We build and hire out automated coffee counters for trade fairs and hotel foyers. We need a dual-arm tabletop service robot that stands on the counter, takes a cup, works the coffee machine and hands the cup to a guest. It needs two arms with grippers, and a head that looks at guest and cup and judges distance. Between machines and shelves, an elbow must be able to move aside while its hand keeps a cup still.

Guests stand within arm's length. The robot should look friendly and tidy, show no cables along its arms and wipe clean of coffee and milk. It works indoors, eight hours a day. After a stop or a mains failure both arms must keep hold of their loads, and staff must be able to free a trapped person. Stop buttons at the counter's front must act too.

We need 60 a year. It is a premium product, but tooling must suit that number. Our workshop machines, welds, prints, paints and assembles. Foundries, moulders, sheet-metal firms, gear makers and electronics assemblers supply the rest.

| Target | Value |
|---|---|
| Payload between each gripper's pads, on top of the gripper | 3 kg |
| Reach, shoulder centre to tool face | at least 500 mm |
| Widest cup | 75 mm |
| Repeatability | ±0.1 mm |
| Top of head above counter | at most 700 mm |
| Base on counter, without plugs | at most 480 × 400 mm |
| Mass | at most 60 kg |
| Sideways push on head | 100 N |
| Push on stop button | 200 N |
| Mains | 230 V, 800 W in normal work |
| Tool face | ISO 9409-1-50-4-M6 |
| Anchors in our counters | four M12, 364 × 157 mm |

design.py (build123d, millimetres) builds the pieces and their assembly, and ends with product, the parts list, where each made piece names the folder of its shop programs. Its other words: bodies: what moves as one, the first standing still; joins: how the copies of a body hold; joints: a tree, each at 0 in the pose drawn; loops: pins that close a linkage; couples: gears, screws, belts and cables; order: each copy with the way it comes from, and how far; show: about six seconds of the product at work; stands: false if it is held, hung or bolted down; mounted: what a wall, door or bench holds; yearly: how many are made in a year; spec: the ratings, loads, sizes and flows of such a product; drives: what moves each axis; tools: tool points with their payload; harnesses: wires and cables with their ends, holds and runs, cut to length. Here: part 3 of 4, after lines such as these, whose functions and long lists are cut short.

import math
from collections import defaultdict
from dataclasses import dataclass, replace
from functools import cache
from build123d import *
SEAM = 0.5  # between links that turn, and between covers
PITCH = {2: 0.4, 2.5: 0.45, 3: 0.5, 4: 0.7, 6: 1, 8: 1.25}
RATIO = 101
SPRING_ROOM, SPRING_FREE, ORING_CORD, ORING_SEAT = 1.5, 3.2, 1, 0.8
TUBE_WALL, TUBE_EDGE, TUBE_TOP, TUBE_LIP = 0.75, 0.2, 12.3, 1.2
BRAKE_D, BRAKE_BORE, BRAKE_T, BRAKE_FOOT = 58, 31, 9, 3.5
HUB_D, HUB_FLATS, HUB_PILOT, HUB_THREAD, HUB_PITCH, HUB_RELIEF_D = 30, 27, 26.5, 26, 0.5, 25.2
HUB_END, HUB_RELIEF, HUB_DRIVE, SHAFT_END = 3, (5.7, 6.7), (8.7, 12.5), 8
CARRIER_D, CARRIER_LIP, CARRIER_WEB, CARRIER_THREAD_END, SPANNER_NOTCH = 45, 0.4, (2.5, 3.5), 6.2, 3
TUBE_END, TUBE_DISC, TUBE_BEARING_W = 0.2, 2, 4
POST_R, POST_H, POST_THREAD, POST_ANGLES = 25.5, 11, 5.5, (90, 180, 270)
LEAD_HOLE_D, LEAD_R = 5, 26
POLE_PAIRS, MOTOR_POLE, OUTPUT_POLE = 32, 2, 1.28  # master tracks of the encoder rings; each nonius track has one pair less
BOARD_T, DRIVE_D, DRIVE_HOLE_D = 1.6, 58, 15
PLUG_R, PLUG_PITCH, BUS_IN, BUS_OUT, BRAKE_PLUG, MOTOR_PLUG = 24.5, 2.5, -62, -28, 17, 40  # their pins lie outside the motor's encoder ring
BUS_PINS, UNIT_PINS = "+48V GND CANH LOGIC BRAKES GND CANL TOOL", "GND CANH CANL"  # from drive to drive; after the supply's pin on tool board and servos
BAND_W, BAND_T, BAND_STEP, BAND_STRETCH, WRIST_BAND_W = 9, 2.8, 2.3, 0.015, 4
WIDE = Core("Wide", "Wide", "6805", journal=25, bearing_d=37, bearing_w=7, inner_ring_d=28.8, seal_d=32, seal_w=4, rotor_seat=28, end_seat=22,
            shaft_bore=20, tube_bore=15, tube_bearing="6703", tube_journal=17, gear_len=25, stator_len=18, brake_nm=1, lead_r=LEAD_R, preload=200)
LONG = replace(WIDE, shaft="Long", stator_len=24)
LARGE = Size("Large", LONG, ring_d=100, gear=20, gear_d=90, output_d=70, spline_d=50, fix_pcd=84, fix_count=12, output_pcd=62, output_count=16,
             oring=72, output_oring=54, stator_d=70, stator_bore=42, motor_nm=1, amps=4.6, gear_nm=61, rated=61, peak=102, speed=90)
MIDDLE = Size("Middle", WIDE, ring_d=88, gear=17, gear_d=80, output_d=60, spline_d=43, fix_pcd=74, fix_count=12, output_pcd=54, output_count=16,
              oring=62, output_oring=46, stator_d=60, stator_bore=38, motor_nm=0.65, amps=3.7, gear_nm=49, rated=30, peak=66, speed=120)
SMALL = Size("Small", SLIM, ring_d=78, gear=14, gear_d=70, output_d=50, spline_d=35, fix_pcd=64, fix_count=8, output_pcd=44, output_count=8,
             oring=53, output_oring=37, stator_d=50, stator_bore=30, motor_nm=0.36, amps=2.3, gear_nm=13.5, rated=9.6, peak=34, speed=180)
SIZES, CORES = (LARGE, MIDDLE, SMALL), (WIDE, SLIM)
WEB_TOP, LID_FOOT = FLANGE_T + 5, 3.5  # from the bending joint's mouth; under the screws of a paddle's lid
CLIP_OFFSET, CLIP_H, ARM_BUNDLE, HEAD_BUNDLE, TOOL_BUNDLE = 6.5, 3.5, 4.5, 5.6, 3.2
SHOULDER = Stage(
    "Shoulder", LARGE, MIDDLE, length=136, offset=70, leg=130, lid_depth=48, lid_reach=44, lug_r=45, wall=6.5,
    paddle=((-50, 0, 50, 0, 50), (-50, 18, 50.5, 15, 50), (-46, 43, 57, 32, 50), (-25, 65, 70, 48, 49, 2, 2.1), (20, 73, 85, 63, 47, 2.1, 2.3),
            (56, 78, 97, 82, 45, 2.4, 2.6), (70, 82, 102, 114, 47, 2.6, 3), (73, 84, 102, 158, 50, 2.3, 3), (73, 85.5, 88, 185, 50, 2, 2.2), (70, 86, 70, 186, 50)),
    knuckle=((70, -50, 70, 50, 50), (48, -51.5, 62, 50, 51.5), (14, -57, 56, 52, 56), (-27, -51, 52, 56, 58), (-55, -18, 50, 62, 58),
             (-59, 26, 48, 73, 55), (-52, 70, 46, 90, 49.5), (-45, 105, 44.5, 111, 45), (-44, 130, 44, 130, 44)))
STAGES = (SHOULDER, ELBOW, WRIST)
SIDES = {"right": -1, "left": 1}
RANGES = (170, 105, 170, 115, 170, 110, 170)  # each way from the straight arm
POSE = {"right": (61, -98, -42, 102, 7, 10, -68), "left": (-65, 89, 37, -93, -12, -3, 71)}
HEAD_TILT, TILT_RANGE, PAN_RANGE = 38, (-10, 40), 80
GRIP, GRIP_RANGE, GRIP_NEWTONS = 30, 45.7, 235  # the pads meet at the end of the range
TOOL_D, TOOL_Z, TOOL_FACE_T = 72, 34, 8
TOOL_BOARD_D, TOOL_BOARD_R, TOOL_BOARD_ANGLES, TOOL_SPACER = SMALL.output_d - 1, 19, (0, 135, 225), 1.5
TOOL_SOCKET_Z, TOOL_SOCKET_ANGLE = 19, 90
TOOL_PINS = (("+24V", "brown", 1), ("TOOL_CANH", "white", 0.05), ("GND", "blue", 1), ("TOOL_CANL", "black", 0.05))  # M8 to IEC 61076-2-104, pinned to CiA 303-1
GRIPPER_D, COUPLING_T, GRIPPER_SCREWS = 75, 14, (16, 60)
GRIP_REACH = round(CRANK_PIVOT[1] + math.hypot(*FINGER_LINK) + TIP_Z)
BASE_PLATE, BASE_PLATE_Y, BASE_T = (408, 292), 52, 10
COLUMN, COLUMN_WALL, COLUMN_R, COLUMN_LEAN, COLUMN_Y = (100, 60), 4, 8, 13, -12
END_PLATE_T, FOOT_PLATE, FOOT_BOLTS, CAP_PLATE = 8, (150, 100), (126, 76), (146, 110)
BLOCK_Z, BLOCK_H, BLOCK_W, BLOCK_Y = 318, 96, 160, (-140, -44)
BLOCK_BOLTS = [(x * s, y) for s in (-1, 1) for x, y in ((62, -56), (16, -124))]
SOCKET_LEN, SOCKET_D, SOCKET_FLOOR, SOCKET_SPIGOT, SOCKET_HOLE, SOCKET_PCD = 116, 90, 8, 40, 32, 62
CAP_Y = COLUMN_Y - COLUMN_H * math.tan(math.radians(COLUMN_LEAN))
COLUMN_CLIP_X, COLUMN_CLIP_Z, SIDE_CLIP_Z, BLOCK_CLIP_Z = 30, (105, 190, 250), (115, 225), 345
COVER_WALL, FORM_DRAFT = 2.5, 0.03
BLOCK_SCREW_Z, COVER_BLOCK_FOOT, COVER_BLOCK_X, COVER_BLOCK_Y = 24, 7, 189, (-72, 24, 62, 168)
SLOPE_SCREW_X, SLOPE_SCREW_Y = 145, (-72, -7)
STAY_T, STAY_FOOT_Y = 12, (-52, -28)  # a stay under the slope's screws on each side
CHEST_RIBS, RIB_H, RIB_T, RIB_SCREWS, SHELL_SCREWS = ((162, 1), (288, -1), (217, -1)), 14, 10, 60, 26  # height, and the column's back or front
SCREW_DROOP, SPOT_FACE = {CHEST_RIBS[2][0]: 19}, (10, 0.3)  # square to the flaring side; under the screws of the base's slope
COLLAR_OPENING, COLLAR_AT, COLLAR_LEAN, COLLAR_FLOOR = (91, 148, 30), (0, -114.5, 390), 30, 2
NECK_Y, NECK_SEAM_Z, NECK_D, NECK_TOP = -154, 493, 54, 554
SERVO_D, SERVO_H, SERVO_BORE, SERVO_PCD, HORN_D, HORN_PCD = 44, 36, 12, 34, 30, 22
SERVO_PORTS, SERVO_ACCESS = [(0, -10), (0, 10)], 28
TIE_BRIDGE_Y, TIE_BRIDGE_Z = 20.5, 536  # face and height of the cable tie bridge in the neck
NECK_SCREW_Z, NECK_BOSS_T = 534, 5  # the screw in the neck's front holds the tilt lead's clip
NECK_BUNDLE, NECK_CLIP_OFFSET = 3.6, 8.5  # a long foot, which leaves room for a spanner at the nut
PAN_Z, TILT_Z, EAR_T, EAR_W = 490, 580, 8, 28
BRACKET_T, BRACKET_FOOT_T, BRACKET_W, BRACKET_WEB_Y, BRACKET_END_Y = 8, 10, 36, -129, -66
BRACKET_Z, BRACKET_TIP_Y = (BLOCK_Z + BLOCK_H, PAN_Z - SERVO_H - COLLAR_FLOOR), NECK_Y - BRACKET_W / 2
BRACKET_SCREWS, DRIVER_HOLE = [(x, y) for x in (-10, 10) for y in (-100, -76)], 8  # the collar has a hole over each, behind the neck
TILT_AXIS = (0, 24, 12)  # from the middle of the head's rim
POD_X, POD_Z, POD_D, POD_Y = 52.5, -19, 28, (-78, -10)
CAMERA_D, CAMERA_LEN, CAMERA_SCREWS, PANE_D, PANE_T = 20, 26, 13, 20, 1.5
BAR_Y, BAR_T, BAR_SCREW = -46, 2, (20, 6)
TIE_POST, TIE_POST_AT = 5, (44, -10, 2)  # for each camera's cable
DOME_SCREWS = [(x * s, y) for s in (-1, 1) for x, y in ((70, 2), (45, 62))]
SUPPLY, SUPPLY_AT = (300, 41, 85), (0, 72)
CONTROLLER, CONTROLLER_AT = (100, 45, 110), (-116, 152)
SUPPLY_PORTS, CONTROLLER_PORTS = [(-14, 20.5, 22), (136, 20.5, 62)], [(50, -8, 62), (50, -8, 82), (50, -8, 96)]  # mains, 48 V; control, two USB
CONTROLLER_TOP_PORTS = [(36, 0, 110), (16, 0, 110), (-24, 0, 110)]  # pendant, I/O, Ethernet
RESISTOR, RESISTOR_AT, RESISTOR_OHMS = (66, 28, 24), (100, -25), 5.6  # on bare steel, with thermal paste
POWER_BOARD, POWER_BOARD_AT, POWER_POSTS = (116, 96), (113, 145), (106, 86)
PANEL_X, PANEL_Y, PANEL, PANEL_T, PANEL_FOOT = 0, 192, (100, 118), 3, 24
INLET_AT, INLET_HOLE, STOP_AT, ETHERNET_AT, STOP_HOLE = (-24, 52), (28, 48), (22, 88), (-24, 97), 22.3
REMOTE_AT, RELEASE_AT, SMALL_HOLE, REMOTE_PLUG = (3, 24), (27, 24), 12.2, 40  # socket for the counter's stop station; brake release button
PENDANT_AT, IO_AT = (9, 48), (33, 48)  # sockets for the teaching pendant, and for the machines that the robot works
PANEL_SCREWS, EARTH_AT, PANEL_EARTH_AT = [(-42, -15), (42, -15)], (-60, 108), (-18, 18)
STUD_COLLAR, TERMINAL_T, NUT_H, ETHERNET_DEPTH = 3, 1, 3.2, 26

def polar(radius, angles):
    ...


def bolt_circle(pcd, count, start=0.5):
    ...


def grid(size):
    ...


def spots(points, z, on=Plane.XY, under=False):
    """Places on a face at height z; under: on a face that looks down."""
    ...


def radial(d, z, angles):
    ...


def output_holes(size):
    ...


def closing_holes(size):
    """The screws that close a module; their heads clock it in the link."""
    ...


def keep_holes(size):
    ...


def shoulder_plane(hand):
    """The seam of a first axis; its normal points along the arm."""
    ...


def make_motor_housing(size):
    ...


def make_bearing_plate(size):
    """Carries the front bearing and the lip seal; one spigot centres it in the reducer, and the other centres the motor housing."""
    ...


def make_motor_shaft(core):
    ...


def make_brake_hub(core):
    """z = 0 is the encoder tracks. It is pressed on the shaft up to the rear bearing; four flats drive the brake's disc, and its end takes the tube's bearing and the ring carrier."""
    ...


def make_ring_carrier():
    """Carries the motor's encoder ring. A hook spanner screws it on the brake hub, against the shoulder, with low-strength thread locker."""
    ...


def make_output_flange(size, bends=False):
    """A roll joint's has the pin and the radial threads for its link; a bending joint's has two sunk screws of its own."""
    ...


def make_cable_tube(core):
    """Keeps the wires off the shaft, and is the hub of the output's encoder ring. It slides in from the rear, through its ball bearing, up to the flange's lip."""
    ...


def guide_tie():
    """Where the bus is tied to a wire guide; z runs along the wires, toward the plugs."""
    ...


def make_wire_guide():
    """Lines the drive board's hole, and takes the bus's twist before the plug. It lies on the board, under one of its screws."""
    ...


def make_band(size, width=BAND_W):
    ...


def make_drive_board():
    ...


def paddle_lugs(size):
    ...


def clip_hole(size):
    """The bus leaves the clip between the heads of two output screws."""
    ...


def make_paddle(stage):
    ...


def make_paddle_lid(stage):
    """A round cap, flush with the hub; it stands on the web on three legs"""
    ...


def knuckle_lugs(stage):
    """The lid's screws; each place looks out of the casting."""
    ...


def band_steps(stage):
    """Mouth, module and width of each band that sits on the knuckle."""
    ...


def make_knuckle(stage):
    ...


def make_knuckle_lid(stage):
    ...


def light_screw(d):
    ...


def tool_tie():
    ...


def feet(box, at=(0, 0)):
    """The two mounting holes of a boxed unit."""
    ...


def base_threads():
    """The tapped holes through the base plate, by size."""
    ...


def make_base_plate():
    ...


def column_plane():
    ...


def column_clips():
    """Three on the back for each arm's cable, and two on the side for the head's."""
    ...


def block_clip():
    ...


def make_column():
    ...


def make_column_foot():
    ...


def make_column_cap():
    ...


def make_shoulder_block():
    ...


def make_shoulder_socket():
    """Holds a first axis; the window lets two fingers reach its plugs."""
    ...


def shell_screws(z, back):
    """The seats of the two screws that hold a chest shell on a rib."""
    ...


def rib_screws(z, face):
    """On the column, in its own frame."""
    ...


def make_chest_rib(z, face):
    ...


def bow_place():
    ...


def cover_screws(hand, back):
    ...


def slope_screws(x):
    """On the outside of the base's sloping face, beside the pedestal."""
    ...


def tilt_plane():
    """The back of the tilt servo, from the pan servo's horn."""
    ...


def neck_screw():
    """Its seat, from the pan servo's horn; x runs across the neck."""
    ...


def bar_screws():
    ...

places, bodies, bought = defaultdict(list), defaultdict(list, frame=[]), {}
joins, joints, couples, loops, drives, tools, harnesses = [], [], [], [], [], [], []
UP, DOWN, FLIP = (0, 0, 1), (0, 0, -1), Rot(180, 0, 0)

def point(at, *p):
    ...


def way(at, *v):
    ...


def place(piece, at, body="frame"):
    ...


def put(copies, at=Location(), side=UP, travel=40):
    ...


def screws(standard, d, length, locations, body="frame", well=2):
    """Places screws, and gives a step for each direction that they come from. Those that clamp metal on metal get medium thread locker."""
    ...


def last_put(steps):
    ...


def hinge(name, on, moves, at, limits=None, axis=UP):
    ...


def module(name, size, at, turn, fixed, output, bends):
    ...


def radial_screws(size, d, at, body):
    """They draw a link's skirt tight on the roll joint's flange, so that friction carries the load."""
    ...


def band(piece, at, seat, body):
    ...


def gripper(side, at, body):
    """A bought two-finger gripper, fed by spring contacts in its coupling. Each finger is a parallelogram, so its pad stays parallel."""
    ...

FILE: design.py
def tool_end(side, at, body):
    on, floor, holes = Plane(at), TOOL_Z - TOOL_FACE_T - TOOL_SPACER, polar(TOOL_BOARD_R, TOOL_BOARD_ANGLES)
    outlet = at * radial(TOOL_D, TOOL_SOCKET_Z, [TOOL_SOCKET_ANGLE])[0]
    flange, light = place("Tool flange", at, body), place("Light ring", at, body)
    socket, plug = place("Tool socket", outlet, body), place("Tool plug", outlet, body)
    board_at = at * Pos(0, 0, floor) * FLIP
    board = place("Tool board", board_at, body)
    spacers = [place("Board spacer", p, body) for p in spots(holes, floor, on)]
    joins.append([plug, socket, "press"])  # the plug latches in its socket
    tools.append({"on": flange, "at": point(at, 0, 0, TOOL_Z + GRIP_REACH), "payload_kg": 3})  # between the pads, and counted on top of the gripper
    coupling, hand = gripper(side, at * Pos(0, 0, TOOL_Z), body)
    steps = [{"group": f"{side} tool flange", "steps": [{"put": [flange]}, put(socket, outlet), put(spacers, at, DOWN), put(board, at, DOWN),
                                                        *screws("ISO4762", 2.5, 8, spots(holes, floor - BOARD_T, on, under=True), body)]},
             put(f"@{side} tool flange", at), *radial_screws(SMALL, TOOL_D, at, body),
             put(light, at), *screws("ISO7380", 3, 8, [at * p for p in light_screw(SMALL.ring_d)], body), *hand, put(plug, outlet)]
    return dict(at=at, outlet=outlet, board=board, board_at=board_at, socket=socket, plug=plug, coupling=coupling, steps=steps,
                done=last_put(steps[0]["steps"]), fitted=f"@{side} tool flange")


def arm(side, hand):
    link = ["frame"] + [f"{side} link {k}" for k in range(1, 8)]
    seam = shoulder_plane(hand).location

    def axis(k, size, at):
        angle, bends = POSE[side][k - 1], k % 2 == 0
        hinge(f"{side} J{k}", link[k - 1], link[k], at, [-RANGES[k - 1] - angle, RANGES[k - 1] - angle])
        modules.append(module(f"{side} J{k}", size, at, -angle if bends else angle, link[k - 1 + bends], link[k - bends], bends))
        return modules[-1]["steps"]

    modules, paddles, lids = [], [], []
    steps = axis(1, LARGE, seam)[:]
    for k, stage in zip((1, 3, 5), STAGES):
        size, group = stage.size, f"{side} {stage.name.lower()}"
        foot = seam * Rot(0, 0, POSE[side][k - 1] + 90)
        centre = foot * Pos(0, 0, stage.length) * Rot(0, POSE[side][k], 0)
        hub, seam = Plane(foot * stage.hub.location), centre * stage.roll_mouth.location
        paddle, knuckle = place(f"{stage.name} paddle", foot, link[k]), place(f"{stage.name} knuckle", centre, link[k + 1])
        clip_at = spots(clip_hole(size), WEB_TOP, hub)[0] * Rot(0, 0, 90)
        clip = place("Arm cable clip", clip_at, link[k])
        steps += [put(paddle, foot, travel=20), *radial_screws(size, size.step_d, foot, link[k]),
                  band(f"{size.name} band", foot * Pos(0, 0, SEAM), paddle, link[k])]
        inside = [{"put": [knuckle]}, *axis(k + 1, size, centre * stage.bend_mouth.location), *axis(k + 2, stage.next_size, seam)]
        for on, module_size, width in band_steps(stage):
            inside.append(band(f"{module_size.name} band" if width == BAND_W else "Narrow band", centre * on.offset(-width).location, knuckle, link[k + 1]))
        steps += [{"group": group, "steps": inside}, {"put": [f"@{group}"], "path": [way(foot, 0, -18, 0), way(foot, 0, 0, 130)]},
                  *screws("ISO4762", 3, 20, spots(output_holes(size), WEB_TOP, hub), link[k]),
                  put(clip, hub.location), *screws("ISO7380", 3, 6, spots(clip_hole(size), WEB_TOP + 2, hub), link[k])]
        paddles.append(dict(stage=stage, foot=foot, centre=centre, clip=(clip, clip_at), group=group, done=last_put(steps)))
        lids += [put(place(f"{stage.name} paddle lid", foot, link[k]), hub.location, travel=15),
                 *screws("ISO7380", 3, 8, spots(paddle_lugs(size), WEB_TOP + LID_FOOT, hub), link[k]),
                 put(place(f"{stage.name} knuckle lid", centre, link[k + 1]), centre * stage.bend_mouth.location, DOWN, 60),
                 *screws("ISO4762", 3, 30, [centre * p * Pos(0, 0, 24) for p in knuckle_lugs(stage)], link[k + 1])]
    tool = tool_end(side, seam * Rot(0, 0, POSE[side][6] + 90), link[7])
    return dict(side=side, hand=hand, modules=modules, paddles=paddles, tool=tool, steps=steps + tool["steps"], lids=lids)


def with_inserts(piece, at, seats):
    """The group that melts threaded inserts into a printed piece."""
    copy, inserts = place(piece, at), [place("Insert M4", p) for p in seats]
    joins.extend([i, copy, "press"] for i in inserts)  # knurled and melted in
    return {"group": copy, "steps": [{"put": [copy]}, *[put(i, p, travel=10) for i, p in zip(inserts, seats)]]}

def frame():
    base = place("Base plate", Location())
    foot, column = place("Column foot", Pos(0, COLUMN_Y, BASE_T)), place("Column", column_plane().location)
    cap, block = place("Column cap", Pos(0, CAP_Y, BLOCK_Z - END_PLATE_T)), place("Shoulder block", Location())
    joins.extend([[foot, column, "weld"], [cap, column, "weld"]])  # MIG fillets all round
    steps = [{"put": [base]}, {"group": "column", "steps": [{"put": [foot]}, put(column), put(cap)]}, put("@column"),
             *screws("ISO4762", 8, 16, spots(base_threads()[8], BASE_T + END_PLATE_T)),
             put(block), *screws("ISO4762", 8, 20, spots(BLOCK_BOLTS, BLOCK_Z - END_PLATE_T, under=True))]
    for hand in SIDES.values():
        on = shoulder_plane(hand)
        steps += [put(place("Shoulder socket", on.location), on.location), *screws("ISO4762", 6, 16, spots(bolt_circle(SOCKET_PCD, 8), SOCKET_FLOOR - SOCKET_LEN, on))]
    seats = [column_plane().location * p for p in column_clips()] + [block_clip()]
    clips = [(place(piece, at), at) for piece, at in zip(6 * ["Arm cable clip"] + 3 * ["Head cable clip"], seats)]
    for clip, at in clips:
        steps += [put(clip, at, travel=10), *screws("ISO7380", 3, 6, [at * Pos(0, 0, 2)])]
    for piece, (z, face) in zip(("Waist rib", "Chest rib", "Middle rib"), CHEST_RIBS):
        seats = [column_plane().location * at for at in rib_screws(z, face)]
        rib = with_inserts(piece, Location(), [p * Pos(0, 0, -2.4) for p in shell_screws(z, False) + shell_screws(z, True)])
        steps += [rib, put(f"@{rib['group']}", seats[0]), *screws("ISO4762", 4, 16, [p * Pos(0, 0, RIB_T) for p in seats])]
    return dict(clips={"right": clips[:3], "left": clips[3:6], "head": clips[6:]}, steps=steps)


def electrics():
    steps, panel_at = [], Pos(PANEL_X, PANEL_Y, BASE_T)
    for piece, box, at in (("Power supply", SUPPLY, Pos(*SUPPLY_AT, BASE_T)), ("Controller", CONTROLLER, Pos(*CONTROLLER_AT, BASE_T)),
                           ("Braking resistor", RESISTOR, Pos(*RESISTOR_AT, BASE_T) * Rot(0, 0, 90))):
        steps += [put(place(piece, at), travel=10), *screws("ISO4762", 4, 10, spots(feet(box), 2, Plane(at)))]
    posts = base_threads()[2.5]
    steps += [put([place("Board post", p) for p in spots(posts, BASE_T)]), put(place("Power board", Pos(*POWER_BOARD_AT, BASE_T + POST_H))),
              *screws("ISO4762", 2.5, 6, spots(posts, BASE_T + POST_H + BOARD_T))]
    panel = place("Rear panel", panel_at)
    on_panel = lambda x, z: panel_at * Pos(x, 0, z) * Rot(-90, 0, 180)
    inlet_at, stop_at, earth_at, remote_at = (on_panel(*spot) for spot in (INLET_AT, STOP_AT, PANEL_EARTH_AT, REMOTE_AT))
    inlet, stop, nut = place("Mains inlet", inlet_at), place("Stop button", stop_at), place("Stop button nut", stop_at * Pos(0, 0, -PANEL_T))
    joins.append([inlet, panel, "snap"])
    earth = [*screws("ISO7380", 4, 12, [earth_at]), put(place("Nut M4", earth_at * Pos(0, 0, -PANEL_T - NUT_H)), earth_at, DOWN, 12)]
    fittings = [*earth, put(inlet, inlet_at), put(stop, stop_at), put(nut, stop_at, DOWN)]
    for piece, spot, ring_nut in (("Remote stop socket", REMOTE_AT, "Panel nut"), ("Release button", RELEASE_AT, "Panel nut"), ("Pendant socket", PENDANT_AT, "Panel nut"),
                                  ("IO socket", IO_AT, "Panel nut"), ("Ethernet socket", ETHERNET_AT, "Ethernet socket nut")):
        at = on_panel(*spot)
        fittings += [put(place(piece, at), at), put(place(ring_nut, at * Pos(0, 0, -PANEL_T)), at, DOWN, 25)]
    return steps + [{"group": "panel", "steps": [{"put": [panel]}, *fittings]}, put("@panel"), put(place("Remote stop plug", remote_at), remote_at),
                    *screws("ISO4762", 4, 10, spots(PANEL_SCREWS, PANEL_T, Plane(panel_at))), put(place("Earth stud", Pos(*EARTH_AT, BASE_T)), travel=10),
                    put(place("Nut M4", earth_at * Pos(0, 0, -PANEL_T - 2 * NUT_H - TERMINAL_T)), earth_at, DOWN, 30),
                    put(place("Nut M4", Pos(*EARTH_AT, BASE_T + STUD_COLLAR + 3 * TERMINAL_T)), travel=10)]


def head():
    horn = Pos(0, NECK_Y, PAN_Z)
    pan, tilt = horn * Pos(0, 0, -SERVO_H), horn * tilt_plane().location
    at = Pos(0, NECK_Y, TILT_Z) * Rot(HEAD_TILT, 0, 0) * Pos(*TILT_AXIS).inverse()
    servos = []
    for name, on, moves, where, limits in (("head pan", "frame", "neck", pan, [-PAN_RANGE, PAN_RANGE]), ("head tilt", "neck", "head", tilt, [a - HEAD_TILT for a in TILT_RANGE])):
        servos.append([place("Servo case", where, on), place("Servo horn", where * Rot(0, 0, HEAD_TILT * (moves == "head")), moves)])
        hinge(name, on, moves, where * Pos(0, 0, SERVO_H - 6), limits)
        drives.append({"joint": name, "by": servos[-1], "rated": 0.8, "peak": 4.1, "speed": 180})
    plate = at * Pos(0, BAR_Y + BAR_T, 0) * Rot(90, 0, 0)
    eyes = [plate * Pos(hand * POD_X, POD_Z, BAR_T) for hand in (-1, 1)]
    visor, dome = place("Visor", at, "head"), place("Head dome", at, "head")
    panes = [place("Camera pane", at * Pos(hand * POD_X, POD_Y[0] + PANE_T, POD_Z) * Rot(90, 0, 0), "head") for hand in (-1, 1)]
    bar_inserts = [place("Insert M3", at * p, "head") for p in bar_screws()]
    dome_inserts = [place("Insert M3", p, "head") for p in spots(DOME_SCREWS, 0, Plane(at), under=True)]
    joins.extend([p, visor, "glue"] for p in panes)
    joins.extend([[i, visor, "press"] for i in bar_inserts] + [[i, dome, "press"] for i in dome_inserts])  # knurled and melted in
    clip_at = horn * neck_screw() * Pos(0, 0, -NECK_BOSS_T) * FLIP
    clip = place("Neck cable clip", clip_at, "neck")
    tube = [{"put": [place("Neck", horn, "neck")]}, put(clip, clip_at, travel=8), *screws("ISO7380", 3, 10, [horn * neck_screw()], "neck"),
            put(place("Nut M3", clip_at * Pos(0, 0, 2), "neck"), clip_at, travel=6)]
    neck = [{"group": "pan", "steps": [{"put": [place("Neck bracket", Location())]}, put(place("Neck collar", Location()), travel=80), put(servos[0]),
                                       *screws("ISO7380", 3, 16, spots(bolt_circle(SERVO_PCD, 4), -BRACKET_T - COLLAR_FLOOR, Plane(pan), under=True))]},
            put("@pan"), *screws("ISO4762", 4, 16, spots(BRACKET_SCREWS, BRACKET_Z[0] + BRACKET_FOOT_T)),
            {"group": "neck", "steps": tube}, put("@neck"), *screws("ISO7380", 3, 10, spots(bolt_circle(HORN_PCD, 4), 5, Plane(horn)), "neck"),
            put(servos[1], tilt), *screws("ISO7380", 3, 12, spots(bolt_circle(SERVO_PCD, 4), -EAR_T, Plane(tilt), under=True), "neck")]
    cameras = [{"put": [place("Camera bar", plate, "head")]}, put([place("Camera", e, "head") for e in eyes], plate),
               *screws("ISO4762", 2, 6, [e * Pos(x * CAMERA_SCREWS / 2, 0, -BAR_T) * FLIP for e in eyes for x in (-1, 1)], "head")]
    face = [{"put": [visor]}, put(bar_inserts, plate, DOWN, 10), put(panes, plate, travel=5), {"group": "cameras", "steps": cameras},
            {"put": ["@cameras"], "path": [way(at, 0, 24, 0), way(at, 0, 0, 50)]}, *screws("ISO7380", 3, 8, [at * p * Pos(0, 0, BAR_T) for p in bar_screws()], "head")]
    hub = Plane(tilt * Rot(0, 0, HEAD_TILT))
    steps = neck + [{"group": "face", "steps": face}, {"put": ["@face"], "path": [way(at, 0, -14, 0), [0, 0, 110]]},
                    *screws("ISO4762", 3, 25, spots(bolt_circle(HORN_PCD, 4), SERVO_H / 2 + NECK_D / 2 + 11, hub), "head")]
    return dict(at=at, pan=pan, tilt=tilt, eyes=eyes, clip=(clip, clip_at), steps=steps, neck_done=last_put(neck), done=last_put(steps),
                lids=[{"group": "dome", "steps": [{"put": [dome]}, put(dome_inserts, at, DOWN, 10)]}, put("@dome", at, travel=60),
                      *screws("ISO7380", 3, 8, spots(DOME_SCREWS, -3, Plane(at), under=True), "head", well=22)])


def covers():
    back, front, trim, bow = (place(p, at) for p, at in (("Chest back", Location()), ("Chest front", Location()), ("Chest trim", Location()), ("Bow tie", bow_place())))
    joins.extend([[trim, front, "glue"], [bow, front, "glue"]])
    steps = []
    for shell, y in ((back, 1), (front, -1)):
        steps += [put(shell, side=(0, y, 0), travel=150), *screws("ISO7380", 4, 10, [p for z, _ in CHEST_RIBS for p in shell_screws(z, shell == back)])]
    steps += [put(trim, side=(0, -1, 0), travel=130), put(bow, side=(0, -1, 0), travel=12)]
    slope = []
    for x in (-SLOPE_SCREW_X, SLOPE_SCREW_X):
        stay = with_inserts("Cover stay", Pos(x, 0), [seat * Pos(0, 0, -COVER_WALL) for seat in slope_screws(x)])
        steps += [stay, put(f"@{stay['group']}"), *screws("ISO4762", 4, 12, spots([(x, y) for y in STAY_FOOT_Y], BASE_T + COVER_BLOCK_FOOT))]
        slope += slope_screws(x)
    for piece, rear in (("Base cover", True), ("Pedestal cover", False)):
        seats = cover_screws(-1, rear) + cover_screws(1, rear)
        for seat in seats:
            at = Pos(0, seat.position.Y) * Rot(0, 0, 180 * (seat.position.X < 0))
            block = with_inserts("Cover block", at, [seat * Pos(0, 0, -COVER_WALL)])
            steps += [block, put(f"@{block['group']}"), *screws("ISO4762", 4, 12, [at * Pos(COVER_BLOCK_X, 0, BASE_T + COVER_BLOCK_FOOT)])]
        steps += [put(place(piece, Location()), side=(0, 1 if rear else -1, 0), travel=220), *screws("ISO7380", 4, 10, seats)]
    return steps + screws("ISO7380", 4, 10, [at * Pos(0, 0, -SPOT_FACE[1]) for at in slope])


torso = frame()
arms = [arm(side, hand) for side, hand in SIDES.items()]
top = head()
order = torso["steps"] + electrics() + [s for part in (*arms, top) for s in part["steps"]] + [s for part in (*arms, top) for s in part["lids"]] + covers()


# ---- Wiring
# Rails
#   230 V, 4 A     inlet with switch and fuse -> power supply; the base plate and the rear panel each have their own earth stud ("Mains", "Panel earth")
#   48 V, 16 A     power supply -> power board ("DC feed", AWG12, 20 A fuse) -> two stop relays in series, with precharge. Each arm's bus ("feed", then from drive to drive) has:
#     +48V         behind the relays and a diode, with 2000 uF and a suppressor; slow 5 A fuse, AWG20 (5.4 A) -> the seven bridges, and 12 V for their gate drivers
#     BRAKES       behind the relays, 1.25 A fuse, AWG26 (2 A) -> brakes; no motor can feed it back
#     TOOL         straight behind the relays, 1.25 A fuse, AWG26 -> tool board ("tool"); neither a motor nor the brake release can feed it
#     LOGIC        ahead of the relays, 1.25 A fuse, AWG26 -> 5 V and 3.3 V for each drive's sensors and processor
#     GND          two AWG20 wires on two contacts bear 10.7 A; the four fuses add up to 8.75 A
#   24 V, 1.5 A    ahead of the relays, 1.25 A fuse and converter on the power board -> controller ("Control"), its pendant and I/O ports, and relay coils
#   24 V, 5 A      behind the relays, 3 A fuse and a converter of its own -> head servos ("Head", "Tilt")
#   24 V, 1 A      1 A fuse and converter on each tool board -> light ring, and through a 1.5 A fuse the gripper ("tool socket", "gripper lead")
#   5 V, 0.4 A     the controller's USB ports -> cameras ("Head")
# Loads and inputs
#   14 motors      bridge on the joint's own drive board, J3 ("motor")
#   14 brakes      its switch, J4 ("brake"); they close 15 ms after the relays open, and until then the bridges hold on the capacitors' charge
#   28 encoders    sensors under each drive board, without a cable; the drives talk to the controller on their arm's twisted CAN pair
#   stop buttons   the panel's ("Stop") in series with those at the counter's front ("Remote stop", "Counter"); each of two channels feeds one relay's coil
#   brake release  while its button is held ("Release") and the controller permits it, two monitored relays in series feed BRAKES alone:
#                  motors and grippers stay dead, and the arms can be pushed aside
#   resistor       chopper on the power board, 520 W at 54 V, slow 8 A fuse ("Dump"); its thermostat feeds both stop channels. The fan is inside the power supply
#   teaching       the controller's ports on the rear panel: "Ethernet", enabling switch and reset ("Pendant"), and five inputs and five outputs ("IO")
BUS_AMPS = {"+48V": 4.7, "BRAKES": 0.8, "TOOL": 0.6, "LOGIC": 0.2, "GND": 3.15}  # J2 and J4 at their rated torque and speed; GND is each of the two returns
BUS_WIRES = {"+48V": "AWG20 PTFE flex red", "GND": "AWG20 PTFE flex black", "BRAKES": "AWG26 PTFE flex orange", "TOOL": "AWG26 PTFE flex brown", "LOGIC": "AWG26 PTFE flex violet"}
CAN_PAIR, CAN_CORES = {"kind": "2xAWG26 PTFE flex twisted pair, robot grade", "d": 1.7}, {"CANH": "yellow", "CANL": "green"}
CONTROL = [*[(f"CAN{line}{branch}", colour, 0.05) for branch in ("", "_R", "_L") for line, colour in (("L", "green"), ("H", "yellow"))], ("GND", "black", 1.4), ("+24V", "red", 1.4),
           *[(f"COIL{k}", "violet", 0.05) for k in (1, 2, 3, 4)],
           *[(f"SEE_{net}", "grey", 0.01) for net in ("ARMS", "DUMP", "BRAKES", "LINK", "FREE", "HAND", "STOP1", "STOP2")]]
M12_COLOURS = "white brown green yellow grey pink blue red black violet orange turquoise".split()
PENDANT = "TEST1 +24V ENABLE1 TEST2 ENABLE2 RESET GND TEACH".split()
MACHINE_IO = ["+24V", "GND", *[f"{way}{k}" for way in ("IN", "OUT") for k in range(1, 6)]]
PLUG_TOP, USB_D = 14, 2.5
JUMPERS = {"Shoulder": [(-8, -42, -14), (15, -36, 4), (20, -14, 24)], "Elbow": [(-8, -42, -14), (12, -36, 2), (20, -15, 16)], "Wrist": [(-8, 10, -27), (12, -4, -27)]}
TOOL_LOOP = [(-2, -6, 8), (4, -12, 6), (12, -10, 5), (16, -2, 5)]
PORT_WAYS = ([[-2, 158, 72], [-40, 159, 80]], [[22, 150, 68], [-15, 156, 89], [-45, 165, 91]], [[-42, 120, 114]])
PORT_TIES = ((52, 10, 102), (52.3, 17, 102), (38, -13, 112))  # on the controller
CUT = {"Ports": ((120, 55), (150, 76), (80, 110)), "Motor": 70, "Brake": 32, "right feed": (100, 145, 100, 65, 80, 115), "left feed": (100, 120, 100, 65, 85, 105),  # free lengths, from hold to hold
       "Guide": 25, "Shoulder": (275, 140, 105), "Elbow": (260, 130, 95), "Wrist": (275, 118, 70), "Tool": (143, 14, 23, 80),
       "Mains": (31, 46, 50, 51), "Panel earth": 90, "Base": (58, 150, 110, 105, 130), "Panel": (95, 70, 70),
       "Head": (110, 100, 130, 115, 40, 135, 115, 210), "Cameras": (102, 188, 46), "Tilt": (128, 90)}


def end(copy, by, at, x=0, y=0, z=0, out=UP, row=(1, 0, 0), **words):
    return {"on": copy, "by": by, "at": point(at, x, y, z), "out": way(at, *out), "row": way(at, *row), **words}


def header(board, ref, **words):
    return {"board": board, "ref": ref, **words}


def clipped(copy, at, offset=CLIP_OFFSET):
    return {"by": copy, "at": point(at, offset, 0, CLIP_H), "along": way(at, 0, 1, 0)}


def taped(copy, at, along):
    """A tie on a self-adhesive mount"""
    return {"by": "tape", "on": copy, "at": at, "along": along}


def cores(wires, a="a", b="b"):
    """Pin to pin; a wire is its net, its size and colour, and its amps."""
    return [[net, f"{a}.{k + 1}", f"{b}.{k + 1}", *rest] for k, (net, *rest) in enumerate(wires)]


def branch_pins(side):
    """What the power board calls the nets of one arm's bus."""
    return " ".join(net if net in ("GND", "LOGIC") else f"{net}_{side[0].upper()}" for net in BUS_PINS.split())


def bus(pins, sizes, amps, first=None, a="a", b="b"):
    """Supplies, their returns, and the twisted CAN pair; first: the nets' names at the first end, where they differ."""
    named = [(net, net if name == net else f"{name}>{net}", k) for k, (name, net) in enumerate(zip((first or pins).split(), pins.split()), 1)]
    return {"wires": [[name, f"{a}.{k}", f"{b}.{k}", sizes[net], amps[net]] for net, name, k in named if net in sizes],
            "cables": [can_pair([(name, k, k) for net, name, k in named if net in CAN_CORES], a, b)]}


def can_pair(lines, a="a", b="b"):
    """The high and the low line, each as its net and its two pins. One turn in 15 mm, without a jacket, so that it yields to a joint's twist."""
    return CAN_PAIR | {"from": a, "to": b, "cores": [[net, str(p), str(q), colour, 0.05] for (net, p, q), colour in zip(lines, CAN_CORES.values())]}


def unit_bus(plus, size, amps, **ends):
    return bus(f"{plus} {UNIT_PINS}", {plus: f"{size} red", "GND": f"{size} black"}, {plus: amps, "GND": amps}, **ends)


def lead(name, after, a, b, via, wires, cover=None, cables=(), **holds):
    """A harness of one run."""
    run = ["a", *via, "b"]
    harnesses.append({"name": name, "after": after, "ends": {"a": a, "b": b}, "holds": holds, "runs": [{"via": run, "cover": cover} if cover else run],
                      "wires": wires, "cables": list(cables)})


def sleeve(first, last):
    """Puts an open braid over the newest harness, between two of its holds."""
    run, = harnesses[-1]["runs"]
    i, k = run.index(first), run.index(last)
    harnesses[-1]["runs"] = [run[:i + 1], {"via": run[i:k + 1], "cover": "braid"}, run[k:]]


def behind(joint, radius, angle, height):
    """A point over the parts of a joint's drive board."""
    return point(joint["guide"][1], *polar(radius, [angle])[0], height)


def tied(joint):
    copy, at = joint["guide"]
    return {"tie": copy, "at": point(at * guide_tie(), 0, 0, 0), "along": way(at * guide_tie(), *UP)}


def arch(joint, plug):
    """Between a bus plug and the wire guide's tie."""
    return behind(joint, PLUG_R - 5, plug, PLUG_TOP + 9)


def through(joint):
    """From the wire guide through the cable tube. Here the wires and the CAN pair lie side by side in their braid, so that each takes the joint's twist by itself."""
    return [behind(joint, 0, 0, -2), point(joint["at"], 0, 0, -20), point(joint["at"], 0, 0, TUBE_TOP)]


def wire_joint(joint):
    name, size, at, board, c = joint["name"], joint["size"], joint["at"], joint["board"], joint["size"].core
    lead(f"{name} motor", joint["done"], end(joint["stator"], "lead", at, c.lead_r, 0, c.stator_end, DOWN, pitch=1.4), header(board, "J3", fitted_in_place=True),
         [CUT["Motor"], point(at, c.lead_r, 0, c.back_z), behind(joint, LEAD_R + 0.5, 0, -7), behind(joint, LEAD_R, 0, PLUG_TOP - 3), behind(joint, PLUG_R, MOTOR_PLUG / 2, PLUG_TOP + 7)],
         cores([(phase, f"AWG20 PTFE {colour}", size.amps) for phase, colour in zip("UVW", ("red", "white", "black"))]))
    lead(f"{name} brake", joint["done"], end(joint["brake"], "lead", at, 25.5, -4, c.back_z - BRAKE_T, DOWN, pitch=1), header(board, "J4"),
         [CUT["Brake"], behind(joint, LEAD_R + 1, 4, -1), behind(joint, LEAD_R + 1, 2, 8), behind(joint, LEAD_R, BRAKE_PLUG / 2, 13)],
         cores([("BRAKES", "AWG26 PTFE red", 0.1), ("COIL", "AWG26 PTFE blue", 0.1)]))


def wire_arm(part, ref):
    side, hand, chain, tool = part["side"], part["hand"], part["modules"], part["tool"]
    bus_in, bus_out = ([header(joint["board"], socket, keyed=f"{colour} key") for joint in chain] for socket, colour in (("J1", "black"), ("J2", "white")))
    power, cut_to = bus(BUS_PINS, BUS_WIRES, BUS_AMPS), CUT[f"{side} feed"]
    threaded, to_plug = {"fitted_in_place": True}, CUT["Guide"]
    for joint in chain:
        wire_joint(joint)
    low, middle, high = torso["clips"][side]
    lead(f"{side} feed", chain[0]["fitted"], header("Power board-1", ref, keyed=f"marked {side}"), bus_in[0],
         [cut_to[0], [97 + 8 * hand, 108, 85], "top", cut_to[1], [hand * 20 + 45, 25, 98], "low", cut_to[2], [hand * COLUMN_CLIP_X, 5, 165], "middle", cut_to[3], "high", cut_to[4],
          [hand * 55, -48, 294], "cap", cut_to[5], [hand * 84, -96, 312], point(chain[0]["at"], 48, 8, -98), behind(chain[0], 30, BUS_IN + 20, PLUG_TOP + 9)],
         **bus(BUS_PINS, BUS_WIRES, BUS_AMPS, branch_pins(side)), cover="braid",
         top=taped("Power supply-1", [80 + 12 * hand, SUPPLY_AT[1], BASE_T + SUPPLY[2] + ARM_BUNDLE / 2], [0, 1, 0]), low=clipped(*low), middle=clipped(*middle), high=clipped(*high),
         cap=taped("Column cap-1", [hand * 64, CAP_Y, BLOCK_Z - END_PLATE_T - ARM_BUNDLE / 2], [hand, -1.2, 0]))
    for k, paddle in zip((0, 2, 4), part["paddles"]):
        stage, (roll, bend, after), cut_to = paddle["stage"], chain[k:k + 3], CUT[paddle["stage"].name]
        hollow = [point(paddle["foot"], 0, (row[0] + row[2]) / 2, (row[1] + row[3]) / 2) for row in stage.paddle[2:6]]
        bench = {"after": roll["done"]}  # the lead is plugged and tied before the roll joint goes in
        lead(f"{paddle['group']} paddle", paddle["done"], bus_out[k] | bench, bus_in[k + 1] | threaded,
             [to_plug, arch(roll, BUS_OUT), "roll", cut_to[0], *through(roll), *hollow, "clip", cut_to[1], *through(bend)[::-1], "bend", to_plug, arch(bend, BUS_IN)],
             **power, roll=tied(roll) | bench, clip=clipped(*paddle["clip"]), bend=tied(bend))
        sleeve("roll", "bend")
        lead(f"{paddle['group']} knuckle", paddle["done"], bus_out[k + 1], bus_in[k + 2], [cut_to[2], *[point(paddle["centre"], *p) for p in JUMPERS[stage.name]]], **power, cover="twisted")
    # The tool's lead is plugged and tied on the bench, threaded through J7 as the flange goes on, and then tied and plugged behind
    board_at, tie_at, cut_to, later = tool["board_at"], tool["board_at"] * tool_tie(), CUT["Tool"], {"after": tool["fitted"]}
    lines = [(net, BUS_PINS.split().index(net) + 1, k) for k, net in enumerate(f"TOOL {UNIT_PINS}".split(), 1)]
    lead(f"{side} tool", tool["done"], bus_out[6] | threaded | later, header(tool["board"], "J1"),
         [to_plug, arch(chain[6], BUS_OUT), "roll", cut_to[0], *through(chain[6]), *[point(board_at, *p) for p in TOOL_LOOP], "loop", cut_to[1]],
         [[net, f"a.{p}", f"b.{q}", f"AWG26 PTFE flex {colour}", BUS_AMPS["TOOL"]] for (net, p, q), colour in zip(lines, ("brown", "black"))], cables=[can_pair(lines[2:])],
         roll=tied(chain[6]) | later, loop={"tie": tool["board"], "at": point(tie_at, 0, 0, BOARD_T + TOOL_BUNDLE / 2), "along": way(tie_at, 0, 1, 0)})
    sleeve("roll", "loop")
    to_gripper = cores([(net, f"AWG26 flex {colour}", amps) for net, colour, amps in TOOL_PINS])
    lead(f"{side} tool socket", tool["done"], header(tool["board"], "J2") | threaded,
         end(tool["socket"], "lead", tool["outlet"], z=-10, out=DOWN, row=(0, 1, 0), pitch=1.1), [cut_to[2]], to_gripper, "twisted")
    harnesses.append({
        "name": f"{side} gripper lead", "after": tool["plug"],
        "ends": {"a": end(tool["coupling"], "lead", tool["at"] * radial(GRIPPER_D, TOOL_Z + COUPLING_T / 2, [150])[0]),
                 "b": end(tool["socket"], "M8 4", tool["outlet"], 0, 11, 9, (0, 1, 0), drawn=tool["plug"])},
        "runs": [["a", cut_to[3], point(tool["at"], -50, 36, 33), point(tool["at"], -34, 46, 22), "b"]],
        "cables": [{"kind": "4x0.14 cable", "d": 3.8, "from": "a", "to": "b",
                    "cores": [[net, a[-1], b[-1], size.split()[-1], amps] for net, a, b, size, amps in to_gripper]}]})


def wire_base():
    supply, controller, resistor = (places[piece][0] for piece in ("Power supply", "Controller", "Braking resistor"))
    inlet, stop, stud, last = places["Mains inlet"][0], places["Stop button"][0], places["Earth stud"][0], "Earth stud-1"
    harnesses.append({
        "name": "Mains", "after": last,
        "ends": {"inlet": end("Mains inlet-1", "spade 4.8", inlet, z=-22, out=DOWN, pitch=8), "supply": end("Power supply-1", "ferrule", supply, *SUPPLY_PORTS[0], (0, 1, 0), pitch=8),
                 "in": end(last, "ring M4", stud, z=STUD_COLLAR, out=(1, 1, 0), row=UP), "on": end(last, "ring M4", stud, z=STUD_COLLAR + TERMINAL_T, out=(1, 0.2, 0), row=UP)},
        "holds": {"fork": {"at": [-24, 138, 42], "along": [0, 1, 0.8]}},
        "runs": [[name, length, "fork"] for name, length in zip(("inlet", "supply", "in", "on"), CUT["Mains"])],
        "wires": [["L", "inlet.1", "supply.3", "1.5 mm2 600 V brown", 4], ["N", "inlet.2", "supply.2", "1.5 mm2 600 V blue", 4],
                  ["PE", "inlet.3", "in.1", "1.5 mm2 600 V green-yellow"], ["PE", "on.1", "supply.1", "1.5 mm2 600 V green-yellow"]]})
    lead("Panel earth", last, end(last, "ring M4", stud, z=STUD_COLLAR + 2 * TERMINAL_T, out=(0.25, 1, 0), row=UP),
         end("Button screw M4x12-1", "ring M4", places["Nut M4"][0], out=(1, 0, 0), row=DOWN), [CUT["Panel earth"], [-52, 165, 24]], [["PE", "a.1", "b.1", "1.5 mm2 600 V green-yellow"]])
    lead("DC feed", last, header("Power board-1", "J1"), end("Power supply-1", "ferrule", supply, *SUPPLY_PORTS[1], (0, 1, 0), pitch=8), [CUT["Base"][0]],
         cores([("GND", "AWG12 silicone black", 16), ("+48V_IN", "AWG12 silicone red", 16)]))
    lead("Control", last, header("Power board-1", "J5"), end("Controller-1", f"JST PHD {len(CONTROL)}", controller, *CONTROLLER_PORTS[0], (1, 0, 0), (0, 1, 0)),
         [CUT["Base"][1], [45, 133, 50], [0, 134, 72]], cores([(net, f"AWG24 {colour}", amps) for net, colour, amps in CONTROL]), "twisted")
    lead("Stop", last, header("Power board-1", "J6"), end("Stop button-1", "ferrule", stop, z=-34, out=DOWN, pitch=4.5), [CUT["Base"][2], [58, 156, 80], [38, 140, 98]],
         cores([(net, f"AWG22 {colour}", 0.05) for net, colour in (("COOL", "red"), ("CHAIN1", "orange"), ("COOL", "red"), ("CHAIN2", "white"))]))
    remote, release, chain = places["Remote stop socket"][0], places["Release button"][0], (("CHAIN1", "brown"), ("STOP1", "white"), ("CHAIN2", "blue"), ("STOP2", "black"))
    lead("Remote stop", last, header("Power board-1", "J8"), end("Remote stop socket-1", "lead", remote, z=-12, out=DOWN, pitch=1.6), [CUT["Panel"][0], [46, 149, 46], [12, 156, 36]],
         cores([(net, f"AWG24 {colour}", 0.05) for net, colour in chain]))
    lead("Release", last, header("Power board-1", "J9"), end("Release button-1", "lead", release, z=-20, out=DOWN, pitch=4), [CUT["Panel"][1], [58, 175, 47], [38, 163, 37]],
         cores([("+24V", "AWG22 red", 0.03), ("HAND", "AWG22 blue", 0.03)]))
    harnesses.append({
        "name": "Counter", "after": "Remote stop plug-1",
        "ends": {"a": end("Remote stop socket-1", "M12 4", remote, z=REMOTE_PLUG, drawn="Remote stop plug-1"),
                 "b": {"by": "open", "at": [PANEL_X + REMOTE_AT[0], PANEL_Y + REMOTE_PLUG + 60, 3], "out": [0, -1, 0]}},
        "runs": [["a", CUT["Panel"][2], "b"]],
        "cables": [{"kind": "4x0.34 cable", "d": 5.2, "from": "a", "to": "b", "cores": [[net, str(k), str(k), colour, 0.05] for k, (net, colour) in enumerate(chain, 1)]}]})
    lead("Dump", last, header("Power board-1", "J7"), end("Braking resistor-1", "lead", resistor, RESISTOR[0] / 2, 0, RESISTOR[2] / 2, (1, 0, 0), (0, 1, 0), pitch=4),
         [CUT["Base"][3], [142, 112, 58], [122, 106, 88], "top", CUT["Base"][4], [114, 35, 75], [104, 30, 32]],
         cores([("DUMP_IN", "AWG16 silicone red", 8), ("DUMP", "AWG16 silicone white", 8), ("+24V", "AWG22 silicone orange", 0.1), ("COOL", "AWG22 silicone blue", 0.1)]),
         top=taped("Power supply-1", [118, SUPPLY_AT[1], BASE_T + SUPPLY[2] + 3], [0, 1, 0]))
    for name, nets, port, (first, second), via, tie in zip(("Pendant", "IO"), (PENDANT, MACHINE_IO), CONTROLLER_TOP_PORTS, CUT["Ports"], PORT_WAYS, PORT_TIES):
        lead(name, last, end(f"{name} socket-1", "lead", places[f"{name} socket"][0], z=-12, out=DOWN, pitch=0.8), end("Controller-1", f"JST PHD {len(nets)}", controller, *port, UP, (0, 1, 0)),
             [first, *via, "side", second], cores([(net, f"AWG26 flex {colour}", 0.25 if net in ("+24V", "GND") else 0.02) for net, colour in zip(nets, M12_COLOURS)]), "sleeve",
             side=taped("Controller-1", point(controller, *tie), list(UP)))
    first, second = CUT["Ports"][2]
    lead("Ethernet", last, end("Ethernet socket-1", "RJ45", places["Ethernet socket"][0], z=-ETHERNET_DEPTH, out=DOWN),
         end("Controller-1", "RJ45", controller, *CONTROLLER_TOP_PORTS[2], UP, (0, 1, 0)), [first, *PORT_WAYS[2], "top", second, [-104, 147, 146], [-122, 151, 170]], [],
         cables=[{"kind": "Cat6 slim patch cable", "d": 4, "from": "a", "to": "b"}], top=taped("Controller-1", point(controller, *PORT_TIES[2]), [-1, 0.5, 0]))


def wire_head():
    controller, cut_to, (low, high, front) = places["Controller"][0], CUT["Head"], torso["clips"]["head"]
    servo = lambda copy, at, k: end(copy, "Nano-Fit 2x2", at, *SERVO_PORTS[k], out=DOWN, keyed="both sockets are in parallel", fitted_in_place=True)
    ends = {"board": header("Power board-1", "J4"), "pan": servo("Servo case-1", top["pan"], 0)}
    holds = {"edge": taped("Power supply-1", [20, SUPPLY_AT[1] + 17, BASE_T + SUPPLY[2] + 1.8], [1, 0, 0]),
             "top": taped("Power supply-1", [-55, SUPPLY_AT[1], BASE_T + SUPPLY[2] + 2.8], [0, 1, 0]), "low": clipped(*low), "high": clipped(*high), "front": clipped(*front),
             "side": taped("Column-1", [-(COLUMN[0] + HEAD_BUNDLE) / 2, -86, 266], [0, -1, 0.6]),
             "neck": {"tie": "Neck-1", "at": [0, NECK_Y + TIE_BRIDGE_Y - HEAD_BUNDLE / 2, TIE_BRIDGE_Z], "along": list(UP)}}
    runs = [["board", cut_to[0], [66, 108, 72], "edge", cut_to[1], [-40, 96, 98], "top"],
            {"via": ["top", cut_to[2], [-58, 5, 100], "low", cut_to[3], "high", cut_to[4], "side", cut_to[5], [-38, -128, 284], [-8, -143, 312], "front"], "cover": "ties"},
            ["front", cut_to[6], "pan"], ["front", cut_to[7], point(top["pan"], 0, 0, -10), point(top["pan"], 0, 0, SERVO_H), "neck"]]
    (to_port, over_tilt, to_eye), (post_x, post_y, post_z) = CUT["Cameras"], TIE_POST_AT
    for k, (hand, eye) in enumerate(zip((-1, 1), top["eyes"]), 1):
        ends |= {f"port{k}": end("Controller-1", "USB-A", controller, *CONTROLLER_PORTS[k], (1, 0, 0), (0, 1, 0), keyed="the controller tells the cameras by their numbers"),
                 f"eye{k}": end(f"Camera-{k}", "JST SH 4", eye, out=DOWN, row=(0, 1, 0), keyed="each is tied beside its camera")}
        holds[f"post{k}"] = {"tie": "Visor-1", "at": point(top["at"], hand * (post_x + (TIE_POST + USB_D) / 2), post_y, post_z), "along": way(top["at"], *UP)}
        runs += [[f"port{k}", to_port, [-26, 122, 100], "top"],
                 ["neck", over_tilt, [hand * 4, NECK_Y + 28, TILT_Z + 4], [hand * 16, NECK_Y - 4, TILT_Z + 30], f"post{k}", to_eye, f"eye{k}"]]
    servos = unit_bus("+24V_HEAD", "AWG20 flex", 1, a="board", b="pan")
    harnesses.append({
        "name": "Head", "after": top["done"], "ends": ends, "holds": holds, "runs": runs, "wires": servos["wires"],
        "cables": servos["cables"] + [{"kind": "USB robot cable", "d": USB_D, "from": f"port{k}", "to": f"eye{k}", "amps": 0.2} for k in (1, 2)]})
    lead("Tilt", top["neck_done"], servo("Servo case-1", top["pan"], 1), servo("Servo case-2", top["tilt"], 0),
         [CUT["Tilt"][0], point(top["pan"], -4, 6, -18), point(top["pan"], -3, -1, 0), point(top["pan"], -3, -1, SERVO_H + 8), "clip", CUT["Tilt"][1],
          [-12, NECK_Y - 19, NECK_TOP + 5], [-35, NECK_Y - 19, NECK_TOP + 12]],
         **unit_bus("+24V_HEAD", "AWG20 flex", 0.5), clip=clipped(*top["clip"], NECK_CLIP_OFFSET))


for part, ref in zip(arms, ("J2", "J3")):
    wire_arm(part, ref)
wire_base()
wire_head()


# ---- Parts list
WHITE, NAVY, BLACK = "#f1f0ec paint", "#1a1a4a", "black paint"


def made(name, material, finish, **words):
    return {name: {"folder": name.lower().replace(" ", "_"), "material": material, "finish": finish, **words}}


def unit(sold_as, material, finish, grams, threads=()):
    return {"bought": sold_as, "material": material, "finish": finish, "grams": grams, **({"threads": list(threads)} if threads else {})}


def threads(d, points, z0, z1, male=False, pitch=None):
    return [{"male": male, "d": d, "pitch": pitch or PITCH[d], "from": [x, y, z0], "to": [x, y, z1]} for x, y in points]

def parts_list():
    pieces = dict(bought)
    for s, gear_grams, motor_grams in zip(SIZES, (680, 520, 330), (340, 200, 110)):
        reducer = f"hat-type strain wave reducer size {s.gear}, {RATIO}:1, {s.gear_nm} N m mean load, with crossed roller bearing"
        motor = f"frameless brushless motor {s.stator_d} mm, 48 V, {s.motor_nm} N m, {s.amps} A"
        pieces |= made(f"{s.name} motor housing", "aluminium 6061-T6", "aluminium") | made(f"{s.name} bearing plate", "aluminium 6061-T6", "aluminium")
        pieces |= made(f"{s.core.shaft} motor shaft", "alloy steel 42CrMo4", "steel") | made(f"{s.core.shaft} cable tube", "aluminium 7075-T6", "aluminium")
        pieces |= made(f"{s.name} output flange", "aluminium 7075-T6", "aluminium") | made(f"{s.name} bend flange", "aluminium 7075-T6", "aluminium")
        pieces |= made(f"{s.name} band", "rubber NBR", f"{NAVY} rubber")
        pieces |= {f"{s.name} flexspline": unit(reducer, "steel", "blackened steel", round(0.47 * gear_grams), threads(3, closing_holes(s), -s.core.gear_len, 8 - s.core.gear_len)),
                   f"{s.name} circular spline": unit(reducer, "steel", "steel", round(0.42 * gear_grams), threads(3, output_holes(s), 0, -9) + threads(2.5, keep_holes(s), 0, -9)),
                   f"{s.name} wave generator": unit(reducer, "steel", "steel", round(0.11 * gear_grams)),
                   f"{s.name} stator": unit(motor, "electrical steel", "copper", round(0.78 * motor_grams)),
                   f"{s.name} rotor": unit(motor, "steel", "steel", round(0.22 * motor_grams)),
                   f"{s.name} O-ring": {"bought": f"ORING {s.oring}x{ORING_CORD}"}, f"{s.name} output O-ring": {"bought": f"ORING {s.output_oring}x{ORING_CORD}"}}
    for c, brake_grams in zip(CORES, (120, 105)):
        brake = f"spring-applied friction brake {BRAKE_D} mm, 48 V 5 W, {c.brake_nm} N m, for a {HUB_FLATS} mm square hub, closing in 15 ms on a Zener clamp"
        steady = f"shielded thin-section ball bearing {c.tube_bearing}, {c.tube_journal}x{c.tube_bearing_d}x{TUBE_BEARING_W}"
        pieces |= made(f"{c.name} brake hub", "alloy steel 42CrMo4", "steel", threads=threads(HUB_THREAD, [(0, 0)], HUB_END, HUB_RELIEF[0], True, HUB_PITCH))
        pieces |= {f"{c.name} bearing inner ring": {"bought": f"BEARING {c.bearing}"}, f"{c.name} bearing outer ring": {"bought": f"BEARING {c.bearing}"},
                   f"{c.name} wave spring": unit(f"nested wave spring for a {c.bearing_d} mm bore, two turns, {SPRING_FREE} free, {c.preload} N at {SPRING_ROOM}", "spring steel", "steel", round(c.bearing_d / 25, 1)),
                   f"{c.name} lip seal": unit(f"shaft lip seal {c.journal}x{c.seal_d}x{c.seal_w} NBR", "rubber NBR", "black rubber", 2),
                   f"{c.name} output seal": unit(f"shaft lip seal {c.end_seat}x{c.nose_seal_d}x{c.seal_w} NBR", "rubber NBR", "black rubber", 1.5),
                   f"{c.name} tube bearing inner ring": unit(steady, "steel", "steel", 1.5), f"{c.name} tube bearing outer ring": unit(steady, "steel", "steel", 2.2),
                   f"{c.name} brake": unit(brake, "steel", "zinc steel", brake_grams), f"{c.name} brake disc": unit(brake, "steel", "steel", 4)}
    encoder = f"steel-backed magnetic encoder ring with master and nonius track, {POLE_PAIRS}/{POLE_PAIRS - 1} pole pairs"
    pieces |= made("Ring carrier", "aluminium 7075-T6", "aluminium", threads=threads(HUB_THREAD, [(0, 0)], CARRIER_THREAD_END, CARRIER_WEB[0], pitch=HUB_PITCH))
    pieces |= {"Motor encoder ring": unit(f"{encoder}, {MOTOR_POLE} mm poles", "steel", "blackened steel", 6),
               "Output encoder ring": unit(f"{encoder}, {OUTPUT_POLE} mm poles", "steel", "blackened steel", 3.5)}
    for stage in STAGES:
        for link in (f"{stage.name} paddle", f"{stage.name} knuckle"):
            pieces |= made(link, "aluminium A356", WHITE) | made(f"{link} lid", "PA12", WHITE)  # the foundry delivers A356-T6
    for names, material, finish in (
            (("Chest front", "Chest back", "Pedestal cover", "Base cover"), "ABS V0", WHITE),
            (("Neck collar", "Neck", "Head dome"), "PA12", WHITE), (("Waist rib", "Chest rib", "Middle rib", "Cover block", "Cover stay", "Wire guide"), "PA12", "grey plastic"),
            (("Visor", "Bow tie", "Chest trim"), "PA12", "#1c1b26 paint"),
            (("Base plate", "Column", "Column foot", "Column cap"), "mild steel S235", "grey paint"),
            (("Rear panel",), "mild steel S235", "zinc steel"),
            (("Shoulder block", "Neck bracket", "Tool flange", "Fingertip"), "aluminium 6061-T6", "aluminium"),
            (("Shoulder socket",), "aluminium 6061-T6", WHITE),
            (("Camera bar",), "aluminium 5052-H32", "aluminium"),
            (("Drive board", "Tool board", "Power board"), "FR4", "green plastic"),
            (("Narrow band",), "rubber NBR", f"{NAVY} rubber"), (("Finger pad",), "silicone", "black rubber"),
            (("Light ring",), "acrylic", "#c4f2d0 plastic"), (("Camera pane",), "acrylic", "clear")):
        for name in names:
            pieces |= made(name, material, finish)
    hand = f"two-finger electric gripper, 85 mm stroke, 20 to {GRIP_NEWTONS} N, 24 V 1 A, CAN, with motor and self-locking worm gearbox"
    servo = "hollow-shaft servo actuator 44 mm, 24 V 0.5 A, 2.6 A at its peak, CAN, 50:1, with encoder"
    stop = "emergency stop switch 22 mm, two NC contacts, twist to release"
    return pieces | {
        "Gripper coupling": unit("gripper coupling for ISO 9409-1-50-4-M6, with lead", "aluminium", BLACK, 120, threads(4, grid(GRIPPER_SCREWS), COUPLING_T, COUPLING_T - 10)),
        "Gripper palm": unit(hand, "aluminium", BLACK, 540), "Gripper crank": unit(hand, "aluminium", "aluminium", 38), "Gripper finger": unit(hand, "aluminium", BLACK, 30),
        "Gripper strut": unit(hand, "aluminium", BLACK, 26), "Gripper phalanx": unit(hand, "aluminium", BLACK, 16),
        "Servo case": unit(servo, "aluminium", BLACK, 150, threads(3, bolt_circle(SERVO_PCD, 4), 0, 7)),
        "Servo horn": unit(servo, "steel", "steel", 45, threads(3, bolt_circle(HORN_PCD, 4), SERVO_H, SERVO_H - 7)),
        "Camera": unit("USB camera module 20 mm, 5 V 1 W, with lens and lead", "aluminium", BLACK, 18, threads(2, polar(CAMERA_SCREWS / 2, (0, 180)), 0, 6)),
        "Tool socket": unit("M8 panel socket, 4 pins, with leads", "brass", "chrome", 3, threads(8, [(0, 0)], -0.3, -10, True, 1)),
        "Tool plug": unit("M8 angled push-in plug, 4 pins", "PVC", "black plastic", 6),
        "Power supply": unit("enclosed power supply 230 V to 48 V, 1600 W, its current limit set to 18 A, with fan and covered terminals", "aluminium", "aluminium", 1800),
        "Controller": unit("fanless robot controller 24 V 20 W, three terminated CAN ports, four switch outputs, eight analogue inputs, pendant port with two enabling channels, "
                           "short-circuit-proof 24 V I/O, Ethernet, USB, WLAN", "aluminium", "dark grey paint", 650),
        "Braking resistor": unit(f"aluminium-clad braking resistor {RESISTOR_OHMS} ohm 100 W, with an 85 C NC thermostat and leads", "aluminium", "brass", 120),
        "Mains inlet": unit("IEC C14 snap-in inlet 250 V 10 A for a 3 mm panel, with two-pole switch and T6.3 A fuse", "PA6", "black plastic", 30),
        "Stop button": unit(stop, "PA6", "#c0281e plastic", 40, threads(22, [(0, 0)], 0, -12, True, 1)),
        **{name: unit("ring nut M22x1", "PA6", "black plastic", 3, threads(22, [(0, 0)], 0, -6, pitch=1)) for name in ("Stop button nut", "Ethernet socket nut")},
        **{name: unit(f"M12 panel socket, {pins} pins, with leads", "brass", "chrome", 12, threads(12, [(0, 0)], 0, -12, True, 1) + threads(12, [(0, 0)], 10, 1, pitch=1))
           for name, pins in (("Remote stop socket", 4), ("Pendant socket", len(PENDANT)), ("IO socket", len(MACHINE_IO)))},
        "Ethernet socket": unit("RJ45 panel coupler for a 22 mm hole, screened", "PA6", "black plastic", 18, threads(22, [(0, 0)], 0, -12, True, 1)),
        "Remote stop plug": unit("M12 plug, 4 pins, moulded on its cable", "PVC", "black plastic", 12, threads(12, [(0, 0)], 10, 1, True, 1)),
        "Release button": unit("momentary push button 12 mm with a raised rim, one NO contact, 24 V 1 A, with leads", "brass", "chrome", 12, threads(12, [(0, 0)], 0, -10, True, 1)),
        "Panel nut": unit("ring nut M12x1", "brass", "chrome", 2, threads(12, [(0, 0)], 0, -3, pitch=1)),
        "Earth stud": unit("earth stud M4 with a toothed collar", "brass", "brass", 4, threads(4, [(0, 0)], 0, -8, True) + threads(4, [(0, 0)], STUD_COLLAR, 11, True)),
        "Button screw M4x12": {"bought": "ISO7380 M4x12", "finish": "zinc steel"}, "Nut M4": {"bought": "ISO4032 M4", "finish": "zinc steel"},  # plated, for the earth
        "Board post": unit(f"hexagon post M2.5x{POST_H}, male and female", "brass", "brass", 2, threads(2.5, [(0, 0)], 0, -8, True) + threads(2.5, [(0, 0)], POST_H, POST_H - 6)),
        "Board spacer": unit("nylon spacer 2.7x5x1.5", "PA6", "white plastic", 0.1),
        **{f"{name} cable clip": unit(f"nylon P-clip for {d} mm", "PA6", "black plastic", 0.3) for name, d in (("Arm", ARM_BUNDLE), ("Head", HEAD_BUNDLE), ("Neck", NECK_BUNDLE))},
        "Dowel 3x12": {"bought": "ISO2338 3x12"}, "Dowel 3x18": {"bought": "ISO2338 3x18"}, "Dowel 4x8": {"bought": "ISO2338 4x8"}, "Dowel 6x10": {"bought": "ISO2338 6x10"},
        "Set screw M2.5x3": {"bought": "ISO4026 M2.5x3", "finish": "blackened steel"},
        "Nut M3": {"bought": "ISO4032 M3"}, "Insert M3": {"bought": "INSERT M3x5"}, "Insert M4": {"bought": "INSERT M4x8"}}


def move(seconds, right=(), left=(), **others):
    angles = {f"{side} J{k + 1}": a for side, turns in (("right", right), ("left", left)) for k, a in enumerate(turns)}
    return {"move": angles | {name.replace("_", " "): a for name, a in others.items()}, "seconds": seconds}


def copies(piece, shape):
    return [at * shape for at in places[piece]]


if __name__ == "__main__":
    assembly = Compound(children=[
        *copies("Base plate", make_base_plate()),  # Base plate
        *copies("Column foot", make_column_foot()),  # Column foot
        *copies("Column", make_column()),  # Column
        *copies("Column cap", make_column_cap()),  # Column cap
        *copies("Shoulder block", make_shoulder_block()),  # Shoulder block
        *copies("Shoulder socket", make_shoulder_socket()),  # Shoulder socket
        *copies("Waist rib", make_chest_rib(*CHEST_RIBS[0])),  # Waist rib
        *copies("Chest rib", make_chest_rib(*CHEST_RIBS[1])),  # Chest rib
        *copies("Middle rib", make_chest_rib(*CHEST_RIBS[2])),  # Middle rib
        *copies("Large motor housing", make_motor_housing(LARGE)),  # Large motor housing
        *copies("Large bearing plate", make_bearing_plate(LARGE)),  # Large bearing plate
        *copies("Large output flange", make_output_flange(LARGE)),  # Large output flange
        *copies("Large bend flange", make_output_flange(LARGE, bends=True)),  # Large bend flange
        *copies("Long motor shaft", make_motor_shaft(LONG)),  # Long motor shaft
        *copies("Long cable tube", make_cable_tube(LONG)),  # Long cable tube
        *copies("Wide motor shaft", make_motor_shaft(WIDE)),  # Wide motor shaft
        *copies("Wide cable tube", make_cable_tube(WIDE)),  # Wide cable tube
        *copies("Wide brake hub", make_brake_hub(WIDE)),  # Wide brake hub
        *copies("Ring carrier", make_ring_carrier()),  # Ring carrier
        *copies("Drive board", make_drive_board()),  # Drive board
        *copies("Wire guide", make_wire_guide()),  # Wire guide
        *copies("Shoulder paddle", make_paddle(SHOULDER)),  # Shoulder paddle
        *copies("Shoulder knuckle", make_knuckle(SHOULDER)),  # Shoulder knuckle
        *copies("Large band", make_band(LARGE)),  # Large band
        *copies("Middle motor housing", make_motor_housing(MIDDLE)),  # Middle motor housing
        *copies("Middle bearing plate", make_bearing_plate(MIDDLE)),  # Middle bearing plate
        *copies("Middle output flange", make_output_flange(MIDDLE)),  # Middle output flange
        *copies("Middle bend flange", make_output_flange(MIDDLE, bends=True)),  # Middle bend flange
        *copies("Shoulder paddle lid", make_paddle_lid(SHOULDER)),  # Shoulder paddle lid
        *copies("Shoulder knuckle lid", make_knuckle_lid(SHOULDER)),  # Shoulder knuckle lid
